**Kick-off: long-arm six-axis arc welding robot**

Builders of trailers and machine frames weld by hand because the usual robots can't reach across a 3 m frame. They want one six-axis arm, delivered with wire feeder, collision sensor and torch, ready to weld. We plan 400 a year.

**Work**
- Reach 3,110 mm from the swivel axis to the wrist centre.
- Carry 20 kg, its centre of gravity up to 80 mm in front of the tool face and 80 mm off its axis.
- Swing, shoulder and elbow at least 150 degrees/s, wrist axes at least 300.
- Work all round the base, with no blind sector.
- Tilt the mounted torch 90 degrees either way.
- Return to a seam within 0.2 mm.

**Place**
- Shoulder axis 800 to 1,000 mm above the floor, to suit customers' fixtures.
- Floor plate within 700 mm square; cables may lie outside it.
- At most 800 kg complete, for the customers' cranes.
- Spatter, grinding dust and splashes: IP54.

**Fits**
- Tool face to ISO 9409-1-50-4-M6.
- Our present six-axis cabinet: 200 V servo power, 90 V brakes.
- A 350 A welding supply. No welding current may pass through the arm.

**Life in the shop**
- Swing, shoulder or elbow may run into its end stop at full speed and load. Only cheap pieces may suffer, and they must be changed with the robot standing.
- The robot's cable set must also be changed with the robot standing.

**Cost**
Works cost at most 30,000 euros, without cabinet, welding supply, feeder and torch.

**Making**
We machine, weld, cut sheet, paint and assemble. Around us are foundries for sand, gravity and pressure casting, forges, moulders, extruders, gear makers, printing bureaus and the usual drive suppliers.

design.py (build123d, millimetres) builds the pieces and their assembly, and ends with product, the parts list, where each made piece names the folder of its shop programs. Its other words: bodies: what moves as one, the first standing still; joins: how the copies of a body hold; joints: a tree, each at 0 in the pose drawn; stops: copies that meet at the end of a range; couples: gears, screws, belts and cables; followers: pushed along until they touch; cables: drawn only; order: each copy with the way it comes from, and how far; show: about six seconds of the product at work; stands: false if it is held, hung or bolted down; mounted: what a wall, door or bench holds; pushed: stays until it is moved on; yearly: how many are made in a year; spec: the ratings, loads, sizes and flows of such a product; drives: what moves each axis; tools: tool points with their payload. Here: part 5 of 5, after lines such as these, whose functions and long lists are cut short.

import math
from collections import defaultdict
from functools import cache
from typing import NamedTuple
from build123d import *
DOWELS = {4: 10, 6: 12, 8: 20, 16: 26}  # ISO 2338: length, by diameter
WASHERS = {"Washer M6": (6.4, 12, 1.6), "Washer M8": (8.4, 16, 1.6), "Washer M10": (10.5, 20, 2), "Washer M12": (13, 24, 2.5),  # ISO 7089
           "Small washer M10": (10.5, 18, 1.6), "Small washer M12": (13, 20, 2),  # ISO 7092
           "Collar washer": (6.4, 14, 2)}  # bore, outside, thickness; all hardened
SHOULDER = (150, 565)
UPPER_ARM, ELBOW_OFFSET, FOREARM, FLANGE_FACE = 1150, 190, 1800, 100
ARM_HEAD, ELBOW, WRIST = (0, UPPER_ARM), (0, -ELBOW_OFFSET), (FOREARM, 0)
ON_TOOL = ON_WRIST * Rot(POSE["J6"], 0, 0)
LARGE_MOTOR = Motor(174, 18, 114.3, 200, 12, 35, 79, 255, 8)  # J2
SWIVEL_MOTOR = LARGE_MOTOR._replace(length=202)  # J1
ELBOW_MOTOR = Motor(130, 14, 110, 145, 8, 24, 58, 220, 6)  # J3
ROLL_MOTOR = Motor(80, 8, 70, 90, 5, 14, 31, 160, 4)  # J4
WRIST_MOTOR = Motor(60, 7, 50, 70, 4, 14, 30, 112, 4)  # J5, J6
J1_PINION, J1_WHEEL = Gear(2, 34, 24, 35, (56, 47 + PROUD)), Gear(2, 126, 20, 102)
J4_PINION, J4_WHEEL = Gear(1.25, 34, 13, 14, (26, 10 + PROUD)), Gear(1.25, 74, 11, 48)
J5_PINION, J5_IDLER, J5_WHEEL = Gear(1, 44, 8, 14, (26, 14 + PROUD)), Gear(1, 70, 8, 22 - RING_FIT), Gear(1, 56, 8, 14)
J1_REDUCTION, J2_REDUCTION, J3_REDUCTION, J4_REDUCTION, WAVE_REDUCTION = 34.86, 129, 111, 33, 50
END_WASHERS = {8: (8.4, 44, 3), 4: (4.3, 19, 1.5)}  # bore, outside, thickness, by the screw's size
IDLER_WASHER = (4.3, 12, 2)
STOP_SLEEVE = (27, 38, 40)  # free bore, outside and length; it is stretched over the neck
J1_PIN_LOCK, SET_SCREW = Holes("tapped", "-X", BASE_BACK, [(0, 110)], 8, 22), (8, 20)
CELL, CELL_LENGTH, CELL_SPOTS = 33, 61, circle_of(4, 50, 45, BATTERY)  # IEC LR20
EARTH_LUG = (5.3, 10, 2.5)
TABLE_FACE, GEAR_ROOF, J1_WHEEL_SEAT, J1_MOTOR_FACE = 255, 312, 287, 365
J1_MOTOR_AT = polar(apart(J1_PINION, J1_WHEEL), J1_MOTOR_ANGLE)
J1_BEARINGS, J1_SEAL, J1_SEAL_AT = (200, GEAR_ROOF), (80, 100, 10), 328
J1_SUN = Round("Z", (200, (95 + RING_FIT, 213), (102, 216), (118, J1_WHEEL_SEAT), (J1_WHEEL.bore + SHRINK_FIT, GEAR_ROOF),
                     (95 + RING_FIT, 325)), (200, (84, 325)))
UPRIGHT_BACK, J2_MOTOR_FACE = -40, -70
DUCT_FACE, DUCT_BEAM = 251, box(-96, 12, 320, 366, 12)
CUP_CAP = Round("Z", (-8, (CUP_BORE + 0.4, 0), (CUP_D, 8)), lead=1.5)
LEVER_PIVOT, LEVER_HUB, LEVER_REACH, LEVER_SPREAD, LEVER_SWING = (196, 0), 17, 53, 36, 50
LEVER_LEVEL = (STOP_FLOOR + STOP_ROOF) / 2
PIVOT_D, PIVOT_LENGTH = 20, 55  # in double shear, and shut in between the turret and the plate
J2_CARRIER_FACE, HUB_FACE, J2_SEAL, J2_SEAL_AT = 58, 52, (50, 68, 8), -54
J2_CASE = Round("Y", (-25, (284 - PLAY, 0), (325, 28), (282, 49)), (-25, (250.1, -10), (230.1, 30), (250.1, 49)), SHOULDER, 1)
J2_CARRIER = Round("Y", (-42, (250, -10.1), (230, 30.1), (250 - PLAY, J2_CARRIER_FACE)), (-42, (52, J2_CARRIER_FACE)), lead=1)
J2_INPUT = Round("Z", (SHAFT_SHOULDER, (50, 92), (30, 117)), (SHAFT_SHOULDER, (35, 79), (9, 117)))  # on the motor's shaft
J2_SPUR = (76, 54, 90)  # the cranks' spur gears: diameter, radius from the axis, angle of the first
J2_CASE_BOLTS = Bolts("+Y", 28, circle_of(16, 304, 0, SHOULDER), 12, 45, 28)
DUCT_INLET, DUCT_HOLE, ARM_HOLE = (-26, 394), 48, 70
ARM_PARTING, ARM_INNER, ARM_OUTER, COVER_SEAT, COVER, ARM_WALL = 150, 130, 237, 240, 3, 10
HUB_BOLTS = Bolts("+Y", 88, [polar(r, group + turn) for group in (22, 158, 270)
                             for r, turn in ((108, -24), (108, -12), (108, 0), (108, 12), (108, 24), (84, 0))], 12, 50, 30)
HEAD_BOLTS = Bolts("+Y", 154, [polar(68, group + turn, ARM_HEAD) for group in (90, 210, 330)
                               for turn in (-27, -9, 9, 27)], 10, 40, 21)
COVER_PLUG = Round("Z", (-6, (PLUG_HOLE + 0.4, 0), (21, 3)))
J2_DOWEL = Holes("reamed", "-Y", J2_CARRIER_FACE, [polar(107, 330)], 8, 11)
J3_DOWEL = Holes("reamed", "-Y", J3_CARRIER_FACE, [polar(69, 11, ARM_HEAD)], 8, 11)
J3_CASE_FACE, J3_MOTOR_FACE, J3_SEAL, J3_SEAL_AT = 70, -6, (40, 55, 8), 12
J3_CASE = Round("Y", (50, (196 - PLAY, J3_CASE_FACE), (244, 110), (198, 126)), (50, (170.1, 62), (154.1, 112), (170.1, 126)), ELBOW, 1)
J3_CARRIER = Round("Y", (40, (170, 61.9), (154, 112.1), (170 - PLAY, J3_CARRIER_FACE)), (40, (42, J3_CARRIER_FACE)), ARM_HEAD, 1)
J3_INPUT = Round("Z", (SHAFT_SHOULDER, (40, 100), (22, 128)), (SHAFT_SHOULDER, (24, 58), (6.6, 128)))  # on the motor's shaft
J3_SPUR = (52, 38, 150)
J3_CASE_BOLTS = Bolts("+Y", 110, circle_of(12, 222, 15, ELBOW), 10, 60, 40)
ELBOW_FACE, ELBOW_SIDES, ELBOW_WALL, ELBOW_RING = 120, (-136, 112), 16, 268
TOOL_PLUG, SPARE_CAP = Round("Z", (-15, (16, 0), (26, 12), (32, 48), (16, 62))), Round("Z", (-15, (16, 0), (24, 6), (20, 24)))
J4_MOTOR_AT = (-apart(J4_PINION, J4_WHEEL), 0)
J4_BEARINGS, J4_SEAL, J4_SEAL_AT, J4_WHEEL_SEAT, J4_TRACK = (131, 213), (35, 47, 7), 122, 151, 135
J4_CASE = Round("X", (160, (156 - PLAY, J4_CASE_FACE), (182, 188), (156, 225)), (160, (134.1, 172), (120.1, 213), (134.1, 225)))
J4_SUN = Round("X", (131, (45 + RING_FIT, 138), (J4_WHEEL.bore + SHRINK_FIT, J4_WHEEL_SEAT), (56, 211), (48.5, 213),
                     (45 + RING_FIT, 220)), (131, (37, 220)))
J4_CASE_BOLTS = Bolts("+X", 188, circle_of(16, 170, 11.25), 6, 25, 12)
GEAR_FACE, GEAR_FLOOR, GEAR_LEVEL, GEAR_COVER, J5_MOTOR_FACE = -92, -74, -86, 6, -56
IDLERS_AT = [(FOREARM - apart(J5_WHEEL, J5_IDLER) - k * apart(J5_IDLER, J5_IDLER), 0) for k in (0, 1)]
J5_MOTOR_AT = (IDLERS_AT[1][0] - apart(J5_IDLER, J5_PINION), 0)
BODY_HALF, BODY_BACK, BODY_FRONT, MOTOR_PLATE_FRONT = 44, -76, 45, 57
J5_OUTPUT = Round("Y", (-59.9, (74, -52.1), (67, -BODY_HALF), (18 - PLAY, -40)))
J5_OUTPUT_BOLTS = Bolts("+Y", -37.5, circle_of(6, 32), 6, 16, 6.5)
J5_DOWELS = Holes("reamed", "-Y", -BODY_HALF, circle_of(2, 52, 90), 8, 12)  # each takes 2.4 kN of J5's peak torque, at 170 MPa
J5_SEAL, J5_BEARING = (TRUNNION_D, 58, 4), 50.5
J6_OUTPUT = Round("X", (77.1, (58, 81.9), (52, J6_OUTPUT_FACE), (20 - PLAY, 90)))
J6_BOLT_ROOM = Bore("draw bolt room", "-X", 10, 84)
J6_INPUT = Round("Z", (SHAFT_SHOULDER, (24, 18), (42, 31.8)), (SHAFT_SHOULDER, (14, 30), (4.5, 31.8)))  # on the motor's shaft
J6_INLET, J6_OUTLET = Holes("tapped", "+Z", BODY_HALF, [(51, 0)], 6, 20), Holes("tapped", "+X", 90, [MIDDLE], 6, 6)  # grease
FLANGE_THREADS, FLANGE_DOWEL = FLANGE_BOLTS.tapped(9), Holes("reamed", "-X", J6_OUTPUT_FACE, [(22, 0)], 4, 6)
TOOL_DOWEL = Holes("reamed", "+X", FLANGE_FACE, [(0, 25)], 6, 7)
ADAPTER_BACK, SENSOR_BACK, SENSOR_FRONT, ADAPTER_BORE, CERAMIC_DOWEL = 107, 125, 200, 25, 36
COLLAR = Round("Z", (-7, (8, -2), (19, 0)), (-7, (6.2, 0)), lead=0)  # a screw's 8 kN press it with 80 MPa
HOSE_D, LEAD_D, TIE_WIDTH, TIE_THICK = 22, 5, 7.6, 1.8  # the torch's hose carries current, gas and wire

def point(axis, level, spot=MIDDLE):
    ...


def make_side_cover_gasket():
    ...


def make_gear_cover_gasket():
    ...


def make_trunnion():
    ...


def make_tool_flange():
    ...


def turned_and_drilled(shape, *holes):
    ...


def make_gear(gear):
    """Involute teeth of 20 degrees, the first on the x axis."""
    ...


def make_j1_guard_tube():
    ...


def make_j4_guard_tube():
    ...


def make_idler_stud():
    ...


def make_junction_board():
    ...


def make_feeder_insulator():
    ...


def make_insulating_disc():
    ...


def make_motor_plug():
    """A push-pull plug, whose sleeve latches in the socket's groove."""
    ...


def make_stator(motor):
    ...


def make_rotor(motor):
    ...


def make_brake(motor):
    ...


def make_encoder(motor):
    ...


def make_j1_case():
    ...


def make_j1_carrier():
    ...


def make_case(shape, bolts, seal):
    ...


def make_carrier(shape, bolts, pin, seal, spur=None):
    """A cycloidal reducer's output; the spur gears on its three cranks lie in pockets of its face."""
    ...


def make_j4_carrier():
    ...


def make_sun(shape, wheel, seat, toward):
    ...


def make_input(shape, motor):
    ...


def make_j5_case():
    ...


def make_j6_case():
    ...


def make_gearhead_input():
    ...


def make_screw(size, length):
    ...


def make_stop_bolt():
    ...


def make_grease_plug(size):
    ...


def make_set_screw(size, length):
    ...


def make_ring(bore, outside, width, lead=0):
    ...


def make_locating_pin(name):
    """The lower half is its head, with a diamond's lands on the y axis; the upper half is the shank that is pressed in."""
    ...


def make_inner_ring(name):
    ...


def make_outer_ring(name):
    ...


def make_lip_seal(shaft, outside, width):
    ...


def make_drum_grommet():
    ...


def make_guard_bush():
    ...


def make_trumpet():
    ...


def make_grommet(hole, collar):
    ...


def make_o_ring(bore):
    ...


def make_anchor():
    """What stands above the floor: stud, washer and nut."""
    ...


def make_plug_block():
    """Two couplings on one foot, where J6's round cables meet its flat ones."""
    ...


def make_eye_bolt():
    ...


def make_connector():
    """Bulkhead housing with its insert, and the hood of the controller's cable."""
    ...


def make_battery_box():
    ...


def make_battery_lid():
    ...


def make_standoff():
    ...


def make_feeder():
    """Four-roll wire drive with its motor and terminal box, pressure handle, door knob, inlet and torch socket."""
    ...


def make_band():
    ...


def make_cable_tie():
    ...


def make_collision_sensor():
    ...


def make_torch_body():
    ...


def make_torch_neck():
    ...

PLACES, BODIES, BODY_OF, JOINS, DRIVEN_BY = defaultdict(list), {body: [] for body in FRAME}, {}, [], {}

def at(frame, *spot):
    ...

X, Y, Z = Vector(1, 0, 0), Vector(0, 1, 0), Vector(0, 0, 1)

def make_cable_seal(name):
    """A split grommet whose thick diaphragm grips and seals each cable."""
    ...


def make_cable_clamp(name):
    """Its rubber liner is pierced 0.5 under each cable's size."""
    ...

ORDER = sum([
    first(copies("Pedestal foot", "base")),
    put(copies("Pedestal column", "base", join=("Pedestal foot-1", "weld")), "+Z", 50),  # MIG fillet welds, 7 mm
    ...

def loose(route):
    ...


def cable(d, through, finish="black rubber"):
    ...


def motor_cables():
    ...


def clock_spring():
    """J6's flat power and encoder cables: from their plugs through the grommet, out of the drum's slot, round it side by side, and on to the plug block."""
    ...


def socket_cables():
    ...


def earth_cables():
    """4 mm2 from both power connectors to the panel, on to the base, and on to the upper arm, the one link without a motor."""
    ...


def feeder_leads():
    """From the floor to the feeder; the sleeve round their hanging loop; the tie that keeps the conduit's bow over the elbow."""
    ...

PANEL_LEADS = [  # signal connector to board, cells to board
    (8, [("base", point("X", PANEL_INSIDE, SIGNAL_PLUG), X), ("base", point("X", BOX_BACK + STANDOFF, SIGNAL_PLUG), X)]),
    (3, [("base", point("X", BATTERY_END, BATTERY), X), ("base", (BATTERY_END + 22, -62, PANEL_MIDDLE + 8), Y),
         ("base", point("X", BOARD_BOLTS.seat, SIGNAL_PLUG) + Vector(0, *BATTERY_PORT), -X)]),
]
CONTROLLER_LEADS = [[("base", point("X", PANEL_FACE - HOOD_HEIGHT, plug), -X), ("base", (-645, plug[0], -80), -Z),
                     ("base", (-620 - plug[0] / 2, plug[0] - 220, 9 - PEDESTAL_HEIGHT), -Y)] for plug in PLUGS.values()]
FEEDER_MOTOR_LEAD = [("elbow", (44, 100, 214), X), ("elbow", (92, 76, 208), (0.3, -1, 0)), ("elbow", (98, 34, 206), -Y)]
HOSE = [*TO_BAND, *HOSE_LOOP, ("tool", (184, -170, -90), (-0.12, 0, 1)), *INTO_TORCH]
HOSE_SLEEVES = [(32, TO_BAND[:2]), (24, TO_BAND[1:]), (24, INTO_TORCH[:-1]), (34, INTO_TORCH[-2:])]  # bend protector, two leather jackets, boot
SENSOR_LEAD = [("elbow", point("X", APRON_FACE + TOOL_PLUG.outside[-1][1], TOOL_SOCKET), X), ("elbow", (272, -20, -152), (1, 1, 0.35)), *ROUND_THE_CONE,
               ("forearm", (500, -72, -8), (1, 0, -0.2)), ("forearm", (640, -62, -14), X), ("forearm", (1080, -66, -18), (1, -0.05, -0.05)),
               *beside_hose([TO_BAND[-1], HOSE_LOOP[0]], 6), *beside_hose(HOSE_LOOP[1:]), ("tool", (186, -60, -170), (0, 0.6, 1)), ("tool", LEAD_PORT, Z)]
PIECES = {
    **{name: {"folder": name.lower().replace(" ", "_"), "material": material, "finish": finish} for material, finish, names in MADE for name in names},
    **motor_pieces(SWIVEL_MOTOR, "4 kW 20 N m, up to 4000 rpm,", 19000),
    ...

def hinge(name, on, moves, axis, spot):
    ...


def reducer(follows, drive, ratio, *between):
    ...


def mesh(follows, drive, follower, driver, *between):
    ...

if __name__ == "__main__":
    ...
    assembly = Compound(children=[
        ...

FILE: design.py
        PLACES["J4 centre gear"][0] * make_gear(J4_WHEEL),  # J4 centre gear-1
        PLACES["J5 pinion"][0] * make_gear(J5_PINION),  # J5 pinion-1
        *[place * make_gear(J5_IDLER) for place in PLACES["J5 idler"]],  # J5 idler
        PLACES["J5 wheel"][0] * make_gear(J5_WHEEL),  # J5 wheel-1
        PLACES["J1 guard tube"][0] * make_j1_guard_tube(),  # J1 guard tube-1
        PLACES["J4 guard tube"][0] * make_j4_guard_tube(),  # J4 guard tube-1
        *[place * make_idler_stud() for place in PLACES["Idler stud"]],  # Idler stud
        PLACES["Trunnion"][0] * make_trunnion(),  # Trunnion-1
        PLACES["Tool flange"][0] * make_tool_flange(),  # Tool flange-1
        PLACES["Insulating disc"][0] * make_insulating_disc(),  # Insulating disc-1
        PLACES["Feeder insulator"][0] * make_feeder_insulator(),  # Feeder insulator-1
        PLACES["Side cover gasket"][0] * make_side_cover_gasket(),  # Side cover gasket-1
        PLACES["Gear cover gasket"][0] * make_gear_cover_gasket(),  # Gear cover gasket-1
        PLACES["Junction board"][0] * make_junction_board(),  # Junction board-1
        PLACES["Swivel motor stator"][0] * make_stator(SWIVEL_MOTOR),  # Swivel motor stator-1
        PLACES["Swivel motor rotor"][0] * make_rotor(SWIVEL_MOTOR),  # Swivel motor rotor-1
        PLACES["Swivel motor brake"][0] * make_brake(SWIVEL_MOTOR),  # Swivel motor brake-1
        PLACES["Swivel motor encoder"][0] * make_encoder(SWIVEL_MOTOR),  # Swivel motor encoder-1
        PLACES["Shoulder motor stator"][0] * make_stator(LARGE_MOTOR),  # Shoulder motor stator-1
        PLACES["Shoulder motor rotor"][0] * make_rotor(LARGE_MOTOR),  # Shoulder motor rotor-1
        PLACES["Shoulder motor brake"][0] * make_brake(LARGE_MOTOR),  # Shoulder motor brake-1
        PLACES["Shoulder motor encoder"][0] * make_encoder(LARGE_MOTOR),  # Shoulder motor encoder-1
        PLACES["Elbow motor stator"][0] * make_stator(ELBOW_MOTOR),  # Elbow motor stator-1
        PLACES["Elbow motor rotor"][0] * make_rotor(ELBOW_MOTOR),  # Elbow motor rotor-1
        PLACES["Elbow motor brake"][0] * make_brake(ELBOW_MOTOR),  # Elbow motor brake-1
        PLACES["Elbow motor encoder"][0] * make_encoder(ELBOW_MOTOR),  # Elbow motor encoder-1
        PLACES["Roll motor stator"][0] * make_stator(ROLL_MOTOR),  # Roll motor stator-1
        PLACES["Roll motor rotor"][0] * make_rotor(ROLL_MOTOR),  # Roll motor rotor-1
        PLACES["Roll motor brake"][0] * make_brake(ROLL_MOTOR),  # Roll motor brake-1
        PLACES["Roll motor encoder"][0] * make_encoder(ROLL_MOTOR),  # Roll motor encoder-1
        *[place * make_stator(WRIST_MOTOR) for place in PLACES["Wrist motor stator"]],  # Wrist motor stator
        *[place * make_rotor(WRIST_MOTOR) for place in PLACES["Wrist motor rotor"]],  # Wrist motor rotor
        *[place * make_brake(WRIST_MOTOR) for place in PLACES["Wrist motor brake"]],  # Wrist motor brake
        *[place * make_encoder(WRIST_MOTOR) for place in PLACES["Wrist motor encoder"]],  # Wrist motor encoder
        PLACES["J1 reducer case"][0] * make_j1_case(),  # J1 reducer case-1
        PLACES["J1 reducer carrier"][0] * make_j1_carrier(),  # J1 reducer carrier-1
        PLACES["J1 reducer sun"][0] * make_sun(J1_SUN, J1_WHEEL, J1_WHEEL_SEAT, 1),  # J1 reducer sun-1
        PLACES["J2 reducer case"][0] * make_case(J2_CASE, J2_CASE_BOLTS, "large case"),  # J2 reducer case-1
        PLACES["J2 reducer carrier"][0] * make_carrier(J2_CARRIER, HUB_BOLTS, J2_DOWEL, "J2 carrier", J2_SPUR),  # J2 reducer carrier-1
        PLACES["J2 reducer input gear"][0] * make_input(J2_INPUT, LARGE_MOTOR),  # J2 reducer input gear-1
        PLACES["J3 reducer case"][0] * make_case(J3_CASE, J3_CASE_BOLTS, "J3 case"),  # J3 reducer case-1
        PLACES["J3 reducer carrier"][0] * make_carrier(J3_CARRIER, HEAD_BOLTS, J3_DOWEL, "J3 carrier", J3_SPUR),  # J3 reducer carrier-1
        PLACES["J3 reducer input gear"][0] * make_input(J3_INPUT, ELBOW_MOTOR),  # J3 reducer input gear-1
        PLACES["J4 reducer case"][0] * make_case(J4_CASE, J4_CASE_BOLTS, "J4 case"),  # J4 reducer case-1
        PLACES["J4 reducer carrier"][0] * make_j4_carrier(),  # J4 reducer carrier-1
        PLACES["J4 reducer sun"][0] * make_sun(J4_SUN, J4_WHEEL, J4_WHEEL_SEAT, -1),  # J4 reducer sun-1
        PLACES["J5 gearhead case"][0] * make_j5_case(),  # J5 gearhead case-1
        PLACES["J5 gearhead output"][0] * turned_and_drilled(J5_OUTPUT, J5_OUTPUT_BOLTS.blind(), J5_DOWELS.mate()),  # J5 gearhead output-1
        PLACES["J5 gearhead input"][0] * make_gearhead_input(),  # J5 gearhead input-1
        PLACES["J6 reducer case"][0] * make_j6_case(),  # J6 reducer case-1
        PLACES["J6 reducer output"][0] * turned_and_drilled(J6_OUTPUT, J6_BOLT_ROOM, FLANGE_THREADS, FLANGE_DOWEL.mate(), J6_OUTLET),  # J6 reducer output-1
        PLACES["J6 reducer wave generator"][0] * make_input(J6_INPUT, WRIST_MOTOR),  # J6 reducer wave generator-1
        *[place * make_inner_ring("6819") for place in PLACES["Bearing 6819 inner ring"]],  # Bearing 6819 inner ring
        *[place * make_outer_ring("6819") for place in PLACES["Bearing 6819 outer ring"]],  # Bearing 6819 outer ring
        PLACES["Bearing 6810 inner ring"][0] * make_inner_ring("6810"),  # Bearing 6810 inner ring-1
        PLACES["Bearing 6810 outer ring"][0] * make_outer_ring("6810"),  # Bearing 6810 outer ring-1
        *[place * make_inner_ring("6809") for place in PLACES["Bearing 6809 inner ring"]],  # Bearing 6809 inner ring
        *[place * make_outer_ring("6809") for place in PLACES["Bearing 6809 outer ring"]],  # Bearing 6809 outer ring
        *[place * make_inner_ring("6900") for place in PLACES["Bearing 6900 inner ring"]],  # Bearing 6900 inner ring
        *[place * make_outer_ring("6900") for place in PLACES["Bearing 6900 outer ring"]],  # Bearing 6900 outer ring
        PLACES["J1 lip seal"][0] * make_lip_seal(*J1_SEAL),  # J1 lip seal-1
        PLACES["J2 lip seal"][0] * make_lip_seal(*J2_SEAL),  # J2 lip seal-1
        PLACES["J3 lip seal"][0] * make_lip_seal(*J3_SEAL),  # J3 lip seal-1
        PLACES["J4 lip seal"][0] * make_lip_seal(*J4_SEAL),  # J4 lip seal-1
        PLACES["J5 lip seal"][0] * make_lip_seal(*J5_SEAL),  # J5 lip seal-1
        PLACES["O-ring 138"][0] * make_o_ring(138),  # O-ring 138-1
        PLACES["O-ring 144"][0] * make_o_ring(144),  # O-ring 144-1
        PLACES["O-ring 12"][0] * make_o_ring(12),  # O-ring 12-1
        PLACES["O-ring 8"][0] * make_o_ring(8),  # O-ring 8-1
        PLACES["O-ring 237"][0] * make_o_ring(237),  # O-ring 237-1
        PLACES["O-ring 156"][0] * make_o_ring(156),  # O-ring 156-1
        PLACES["O-ring 47.5"][0] * make_o_ring(47.5),  # O-ring 47.5-1
        *[place * make_o_ring(270) for place in PLACES["O-ring 270"]],  # O-ring 270
        PLACES["O-ring 184"][0] * make_o_ring(184),  # O-ring 184-1
        PLACES["O-ring 102"][0] * make_o_ring(102),  # O-ring 102-1
        PLACES["O-ring 80"][0] * make_o_ring(80),  # O-ring 80-1
        PLACES["O-ring 82.5"][0] * make_o_ring(82.5),  # O-ring 82.5-1
        *[place * make_o_ring(53) for place in PLACES["O-ring 53"]],  # O-ring 53
        *[place * make_o_ring(125) for place in PLACES["O-ring 125"]],  # O-ring 125
        PLACES["O-ring 116"][0] * make_o_ring(116),  # O-ring 116-1
        PLACES["O-ring 73"][0] * make_o_ring(73),  # O-ring 73-1
        *[place * make_grease_plug(10) for place in PLACES["Grease plug M10"]],  # Grease plug M10
        *[place * make_grease_plug(6) for place in PLACES["Grease plug M6"]],  # Grease plug M6
        PLACES["Grease plug M16"][0] * make_grease_plug(16),  # Grease plug M16-1
        PLACES["Set screw"][0] * make_set_screw(*SET_SCREW),  # Set screw-1
        *[place * make_stop_bolt() for place in PLACES["Stop bolt"]],  # Stop bolt
        PLACES["Stop sleeve"][0] * make_ring(*STOP_SLEEVE),  # Stop sleeve-1
        *[place * turned_and_drilled(CUP_CAP) for place in PLACES["Cup cap"]],  # Cup cap
        PLACES["Ceramic dowel"][0] * make_ring(0, TOOL_DOWEL.d, CERAMIC_DOWEL, 0.6),  # Ceramic dowel-1
        *[place * make_ring(0, 4, DOWELS[4], 0.4) for place in PLACES["Dowel 4x10"]],  # Dowel 4x10
        PLACES["Dowel 8x20"][0] * make_ring(0, 8, DOWELS[8], 0.8),  # Dowel 8x20-1
        *[place * make_locating_pin("Diamond pin 4x10") for place in PLACES["Diamond pin 4x10"]],  # Diamond pin 4x10
        *[place * make_locating_pin("Diamond pin 8x20") for place in PLACES["Diamond pin 8x20"]],  # Diamond pin 8x20
        *[place * make_locating_pin("Diamond collar pin 4x10") for place in PLACES["Diamond collar pin 4x10"]],  # Diamond collar pin 4x10
        *[place * make_locating_pin("Diamond collar pin 6x12") for place in PLACES["Diamond collar pin 6x12"]],  # Diamond collar pin 6x12
        *[place * make_locating_pin("Diamond collar pin 8x20") for place in PLACES["Diamond collar pin 8x20"]],  # Diamond collar pin 8x20
        *[place * make_locating_pin("Collar pin 16x26") for place in PLACES["Collar pin 16x26"]],  # Collar pin 16x26
        PLACES["End washer M8"][0] * make_ring(*END_WASHERS[8]),  # End washer M8-1
        *[place * make_ring(*END_WASHERS[4]) for place in PLACES["End washer M4"]],  # End washer M4
        *[place * make_ring(*IDLER_WASHER) for place in PLACES["Idler washer"]],  # Idler washer
        *[place * turned_and_drilled(COLLAR) for place in PLACES["Insulating collar"]],  # Insulating collar
        *[place * make_anchor() for place in PLACES["Floor anchor"]],  # Floor anchor
        PLACES["Base cable entry"][0] * make_cable_clamp("Base cable entry"),  # Base cable entry-1
        PLACES["Loop clamp"][0] * make_cable_clamp("Loop clamp"),  # Loop clamp-1
        PLACES["Box lead clamp"][0] * make_cable_clamp("Box lead clamp"),  # Box lead clamp-1
        PLACES["Arm lead clamp"][0] * make_cable_clamp("Arm lead clamp"),  # Arm lead clamp-1
        PLACES["Feeder lead clamp"][0] * make_cable_clamp("Feeder lead clamp"),  # Feeder lead clamp-1
        PLACES["Turret clamp"][0] * make_cable_clamp("Turret clamp"),  # Turret clamp-1
        PLACES["Harness clamp"][0] * make_cable_clamp("Harness clamp"),  # Harness clamp-1
        PLACES["Arm cable entry"][0] * make_cable_clamp("Arm cable entry"),  # Arm cable entry-1
        PLACES["Elbow cable entry"][0] * make_cable_clamp("Elbow cable entry"),  # Elbow cable entry-1
        PLACES["Plug block"][0] * make_plug_block(),  # Plug block-1
        *[place * make_motor_plug() for place in PLACES["Motor plug"]],  # Motor plug
        PLACES["Drum grommet"][0] * make_drum_grommet(),  # Drum grommet-1
        PLACES["Cable trumpet"][0] * make_trumpet(),  # Cable trumpet-1
        *[place * make_cable_tie() for place in PLACES["Cable tie"]],  # Cable tie
        *[place * make_eye_bolt() for place in PLACES["Eye bolt"]],  # Eye bolt
        PLACES["Pivot pin"][0] * make_ring(0, PIVOT_D, PIVOT_LENGTH, 1.5),  # Pivot pin-1
        *[place * make_ring(*EARTH_LUG) for place in PLACES["Earth lug"]],  # Earth lug
        *[place * make_ring(*WASHERS["Washer M6"]) for place in PLACES["Washer M6"]],  # Washer M6
        *[place * make_ring(*WASHERS["Washer M8"]) for place in PLACES["Washer M8"]],  # Washer M8
        *[place * make_ring(*WASHERS["Washer M10"]) for place in PLACES["Washer M10"]],  # Washer M10
        *[place * make_ring(*WASHERS["Washer M12"]) for place in PLACES["Washer M12"]],  # Washer M12
        *[place * make_ring(*WASHERS["Small washer M10"]) for place in PLACES["Small washer M10"]],  # Small washer M10
        *[place * make_ring(*WASHERS["Small washer M12"]) for place in PLACES["Small washer M12"]],  # Small washer M12
        *[place * make_ring(*WASHERS["Collar washer"]) for place in PLACES["Collar washer"]],  # Collar washer
        PLACES["Shoulder grommet"][0] * make_grommet(ARM_HOLE, DUCT_FACE - COVER_SEAT - 1),  # Shoulder grommet-1
        *[place * make_guard_bush() for place in PLACES["Guard bush"]],  # Guard bush
        PLACES["Duct grommet"][0] * make_cable_seal("Duct grommet"),  # Duct grommet-1
        PLACES["Forearm grommet"][0] * make_cable_seal("Forearm grommet"),  # Forearm grommet-1
        PLACES["Cover plug"][0] * turned_and_drilled(COVER_PLUG),  # Cover plug-1
        PLACES["Power connector"][0] * make_connector(),  # Power connector-1
        PLACES["Arm power connector"][0] * make_connector(),  # Arm power connector-1
        PLACES["Signal connector"][0] * make_connector(),  # Signal connector-1
        PLACES["Battery box"][0] * make_battery_box(),  # Battery box-1
        PLACES["Battery lid"][0] * make_battery_lid(),  # Battery lid-1
        *[place * make_ring(0, CELL, CELL_LENGTH, 1) for place in PLACES["Cell"]],  # Cell
        *[place * make_standoff() for place in PLACES["Standoff"]],  # Standoff
        PLACES["Tool socket"][0] * turned_and_drilled(TOOL_PLUG),  # Tool socket-1
        PLACES["Spare socket"][0] * turned_and_drilled(SPARE_CAP),  # Spare socket-1
        PLACES["Wire feeder"][0] * make_feeder(),  # Wire feeder-1
        PLACES["Support band"][0] * make_band(),  # Support band-1
        PLACES["Collision sensor"][0] * make_collision_sensor(),  # Collision sensor-1
        PLACES["Torch body"][0] * make_torch_body(),  # Torch body-1
        PLACES["Torch neck"][0] * make_torch_neck(),  # Torch neck-1
        *[place * make_screw(3, 6) for place in PLACES["Screw M3x6"]],  # Screw M3x6
        *[place * make_screw(3, 10) for place in PLACES["Screw M3x10"]],  # Screw M3x10
        *[place * make_screw(3, 25) for place in PLACES["Screw M3x25"]],  # Screw M3x25
        *[place * make_screw(4, 10) for place in PLACES["Screw M4x10"]],  # Screw M4x10
        *[place * make_screw(4, 12) for place in PLACES["Screw M4x12"]],  # Screw M4x12
        *[place * make_screw(4, 16) for place in PLACES["Screw M4x16"]],  # Screw M4x16
        *[place * make_screw(4, 25) for place in PLACES["Screw M4x25"]],  # Screw M4x25
        *[place * make_screw(4, 30) for place in PLACES["Screw M4x30"]],  # Screw M4x30
        *[place * make_screw(5, 8) for place in PLACES["Screw M5x8"]],  # Screw M5x8
        *[place * make_screw(5, 16) for place in PLACES["Screw M5x16"]],  # Screw M5x16
        *[place * make_screw(5, 75) for place in PLACES["Screw M5x75"]],  # Screw M5x75
        *[place * make_screw(6, 12) for place in PLACES["Screw M6x12"]],  # Screw M6x12
        *[place * make_screw(6, 16) for place in PLACES["Screw M6x16"]],  # Screw M6x16
        *[place * make_screw(6, 25) for place in PLACES["Screw M6x25"]],  # Screw M6x25
        *[place * make_screw(6, 30) for place in PLACES["Screw M6x30"]],  # Screw M6x30
        *[place * make_screw(6, 50) for place in PLACES["Screw M6x50"]],  # Screw M6x50
        PLACES["Screw M6x80"][0] * make_screw(6, 80),  # Screw M6x80-1
        *[place * make_screw(8, 20) for place in PLACES["Screw M8x20"]],  # Screw M8x20
        *[place * make_screw(8, 30) for place in PLACES["Screw M8x30"]],  # Screw M8x30
        *[place * make_screw(8, 35) for place in PLACES["Screw M8x35"]],  # Screw M8x35
        *[place * make_screw(8, 50) for place in PLACES["Screw M8x50"]],  # Screw M8x50
        PLACES["Screw M8x55"][0] * make_screw(8, 55),  # Screw M8x55-1
        *[place * make_screw(8, 180) for place in PLACES["Screw M8x180"]],  # Screw M8x180
        *[place * make_screw(10, 25) for place in PLACES["Screw M10x25"]],  # Screw M10x25
        *[place * make_screw(10, 40) for place in PLACES["Screw M10x40"]],  # Screw M10x40
        *[place * make_screw(10, 45) for place in PLACES["Screw M10x45"]],  # Screw M10x45
        *[place * make_screw(10, 60) for place in PLACES["Screw M10x60"]],  # Screw M10x60
        *[place * make_screw(12, 30) for place in PLACES["Screw M12x30"]],  # Screw M12x30
        *[place * make_screw(12, 35) for place in PLACES["Screw M12x35"]],  # Screw M12x35
        *[place * make_screw(12, 45) for place in PLACES["Screw M12x45"]],  # Screw M12x45
        *[place * make_screw(12, 50) for place in PLACES["Screw M12x50"]],  # Screw M12x50
        *[place * make_screw(12, 60) for place in PLACES["Screw M12x60"]],  # Screw M12x60
        *[place * make_screw(12, 70) for place in PLACES["Screw M12x70"]],  # Screw M12x70
        *[place * make_screw(16, 60) for place in PLACES["Screw M16x60"]],  # Screw M16x60
        *[place * make_screw(20, 55) for place in PLACES["Screw M20x55"]],  # Screw M20x55
    ])

product = {
    "name": "Long-arm six-axis arc welding robot",
    "yearly": 400,
    "pieces": PIECES,
    "bodies": BODIES,
    "joins": JOINS,
    "order": ORDER,
    "joints": [
        hinge("J1", "base", "turret", Z, (0, 0, 210)),
        hinge("J2", "turret", "upper arm", Y, (0, 10, 0)),
        hinge("J3", "upper arm", "elbow", Y, point("Y", 88, ELBOW)),
        hinge("J4", "elbow", "forearm", X, (184, 0, 0)),
        hinge("J5", "forearm", "wrist", Y, (0, 0, 0)),
        hinge("J6", "wrist", "tool", X, (82, 0, 0)),
        hinge("J1 sun", "turret", "J1 sun", Z, (0, 0, GEAR_ROOF)),
        hinge("J1 rotor", "turret", "J1 rotor", Z, point("Z", J1_MOTOR_FACE, J1_MOTOR_AT)),
        hinge("J2 rotor", "turret", "J2 rotor", Y, point("Y", J2_MOTOR_FACE, SHOULDER)),
        hinge("J3 rotor", "elbow", "J3 rotor", Y, point("Y", J3_MOTOR_FACE, ELBOW)),
        hinge("J4 sun", "elbow", "J4 sun", X, (J4_BEARINGS[0], 0, 0)),
        hinge("J4 rotor", "elbow", "J4 rotor", X, point("X", ELBOW_FACE, J4_MOTOR_AT)),
        hinge("J5 input", "forearm", "J5 input", Y, point("Y", GEAR_FLOOR, WRIST)),
        hinge("idler 1", "forearm", "idler 1", Y, point("Y", GEAR_LEVEL, IDLERS_AT[0])),
        hinge("idler 2", "forearm", "idler 2", Y, point("Y", GEAR_LEVEL, IDLERS_AT[1])),
        hinge("J5 rotor", "forearm", "J5 rotor", Y, point("Y", J5_MOTOR_FACE, J5_MOTOR_AT)),
        hinge("J6 rotor", "wrist", "J6 rotor", X, (BODY_FRONT, 0, 0)),
        hinge("J1 stop", "turret", "J1 stop", Z, point("Z", LEVER_LEVEL, LEVER_PIVOT)) | {"range": [-LEVER_SWING, LEVER_SWING]},
    ],
    "followers": [{"joint": "J1 stop", "between": ["Stop lever-1", "J1 stop pin-1"], "pushed": True}],
    "stops": [{"joint": "J1 stop", "at": end, "between": ["Stop lever-1", "Stop block-1"]} for end in (-LEVER_SWING, LEVER_SWING)],
    "couples": [
        reducer("J1 sun", "J1", J1_REDUCTION, "J1 reducer sun-1", "J1 reducer carrier-1"),
        mesh("J1 rotor", "J1 sun", J1_PINION, J1_WHEEL, "J1 pinion-1", "J1 centre gear-1"),
        reducer("J2 rotor", "J2", J2_REDUCTION, "J2 reducer input gear-1", "J2 reducer carrier-1"),
        reducer("J3 rotor", "J3", -J3_REDUCTION, "J3 reducer input gear-1", "J3 reducer carrier-1"),
        reducer("J4 sun", "J4", -J4_REDUCTION, "J4 reducer sun-1", "J4 reducer carrier-1"),
        mesh("J4 rotor", "J4 sun", J4_PINION, J4_WHEEL, "J4 pinion-1", "J4 centre gear-1"),
        reducer("J5 input", "J5", -WAVE_REDUCTION, "J5 gearhead input-1", "J5 gearhead output-1"),
        mesh("idler 1", "J5 input", J5_IDLER, J5_WHEEL, "J5 idler-1", "J5 wheel-1"),
        mesh("idler 2", "idler 1", J5_IDLER, J5_IDLER, "J5 idler-2", "J5 idler-1"),
        mesh("J5 rotor", "idler 2", J5_PINION, J5_IDLER, "J5 pinion-1", "J5 idler-2"),
        reducer("J6 rotor", "J6", -WAVE_REDUCTION, "J6 reducer wave generator-1", "J6 reducer output-1"),
    ],
    # Rated: within the reducer's rating and motor torque x ratio x efficiency (0.85; 0.78 with a spur stage). Peak: within the reducer's.
    # Stretched level with 20 kg, J2 holds 2720 and J3 830 N m. The J4 reducer's bearings then carry 630 N m, and 110 more for each
    # rad/s2 of J3: their 2000 allow 12 rad/s2, or full speed in 0.26 s. An emergency stop at J3's peak gives 2250 of the 4000 that
    # they bear for a moment.
    "drives": [{"joint": joint, "by": DRIVEN_BY[joint], "rated": rated, "peak": peak, "speed": speed, "brake": True}
               for joint, rated, peak, speed in (("J1", 1960, 4900, 175), ("J2", 2850, 7840, 175), ("J3", 1070, 2690, 180),
                                                 ("J4", 165, 490, 350), ("J5", 51, 127, 360), ("J6", 21, 44, 600))],
    "tools": [{"on": "Tool flange-1", "at": at(ON_TOOL, FLANGE_FACE, 0, 0), "payload_kg": 20}],

    # Rails, all from the controller's cabinet, whose two-channel stop circuit opens the servo contactors and drops the brakes:
    #   200 V three-phase from the six-axis amplifier; each motor's cable has an earth core
    #     by the power connector's 80 A contacts: J1 22 A and J2 28 A (80 A peak, 4 mm2)
    #     by the arm power connector's 40 A contacts: J3 14 A (40 A peak, 2.5 mm2) and J4 5 A (18 A, 0.75 mm2)
    #     by its 10 A contacts: J5 and J6 2.5 A (9 A peak, 0.5 mm2); J6's power and encoder go on from the plug block in flat cables
    #   90 V brake outputs, 0.4 A each: the small contacts of the same connectors, one pair in each motor's power cable
    #   5 V, 1.8 A and one serial pair for each encoder: signal connector, junction board, one encoder cable for each motor
    #   6 V backup, under 1 mA: four cells, junction board, the same encoder cables
    #   24 V, 0.5 A tool inputs: signal connector, junction board, two sockets on the elbow; the collision sensor's lead
    #     runs from the first of them, tied to the blue hose
    #   Earth: power connectors, panel, base and upper arm by studs of their own; the other links through their motors' earth cores
    # From the welding supply: 350 A in the welding lead (70 mm2), gas in its hose, and 42 V, 4 A in the feeder's cable;
    #   current, gas and wire go on to the torch in the blue hose.
    "cables": [
        *motor_cables(), *clock_spring(), *socket_cables(), *earth_cables(),
        *[cable(d, loose(route)) for d, route in PANEL_LEADS],
        *[cable(18, loose(route)) for route in CONTROLLER_LEADS],
        *feeder_leads(), cable(4, loose(FEEDER_MOTOR_LEAD)),
        cable(HOSE_D, loose(HOSE), "#1f5fa8 rubber"), *[cable(d, loose(route)) for d, route in HOSE_SLEEVES],
        cable(LEAD_D, loose(SENSOR_LEAD), "#4a4d52 rubber"),
    ],
    "show": [
        {"move": {"J1": 8, "J2": 1.5, "J3": -2.5, "J4": -10, "J6": -15}, "seconds": 1.6, "steady": True},
        {"move": {"J1": -15, "J2": -32, "J3": 12, "J4": -60, "J5": -70, "J6": -55}, "seconds": 1.3},
        {"move": {"J1": -45, "J2": -14, "J3": 22, "J4": -17, "J5": 72, "J6": -110}, "seconds": 1.2},
        {"move": {"J1": -38, "J2": -14, "J3": 22, "J4": 15, "J5": 18, "J6": -5}, "seconds": 1.8, "steady": True},
        {"move": {"J1": 0, "J2": 0, "J3": 0, "J4": 0, "J5": 0, "J6": 0}, "seconds": 1.3},
    ],
    "stands": False,
    "mounted": ["Pedestal foot-1", *(name for name in BODIES["base"] if name.startswith("Floor anchor"))],
    "spec": {"grams": 690000, "volts": 200, "ip": 54, "mates": [["Tool flange-1", "PCD 50"]],
             "loads": [{"on": "Tool flange-1", "newtons": 200, "way": [0, 0, -1]}]},
}
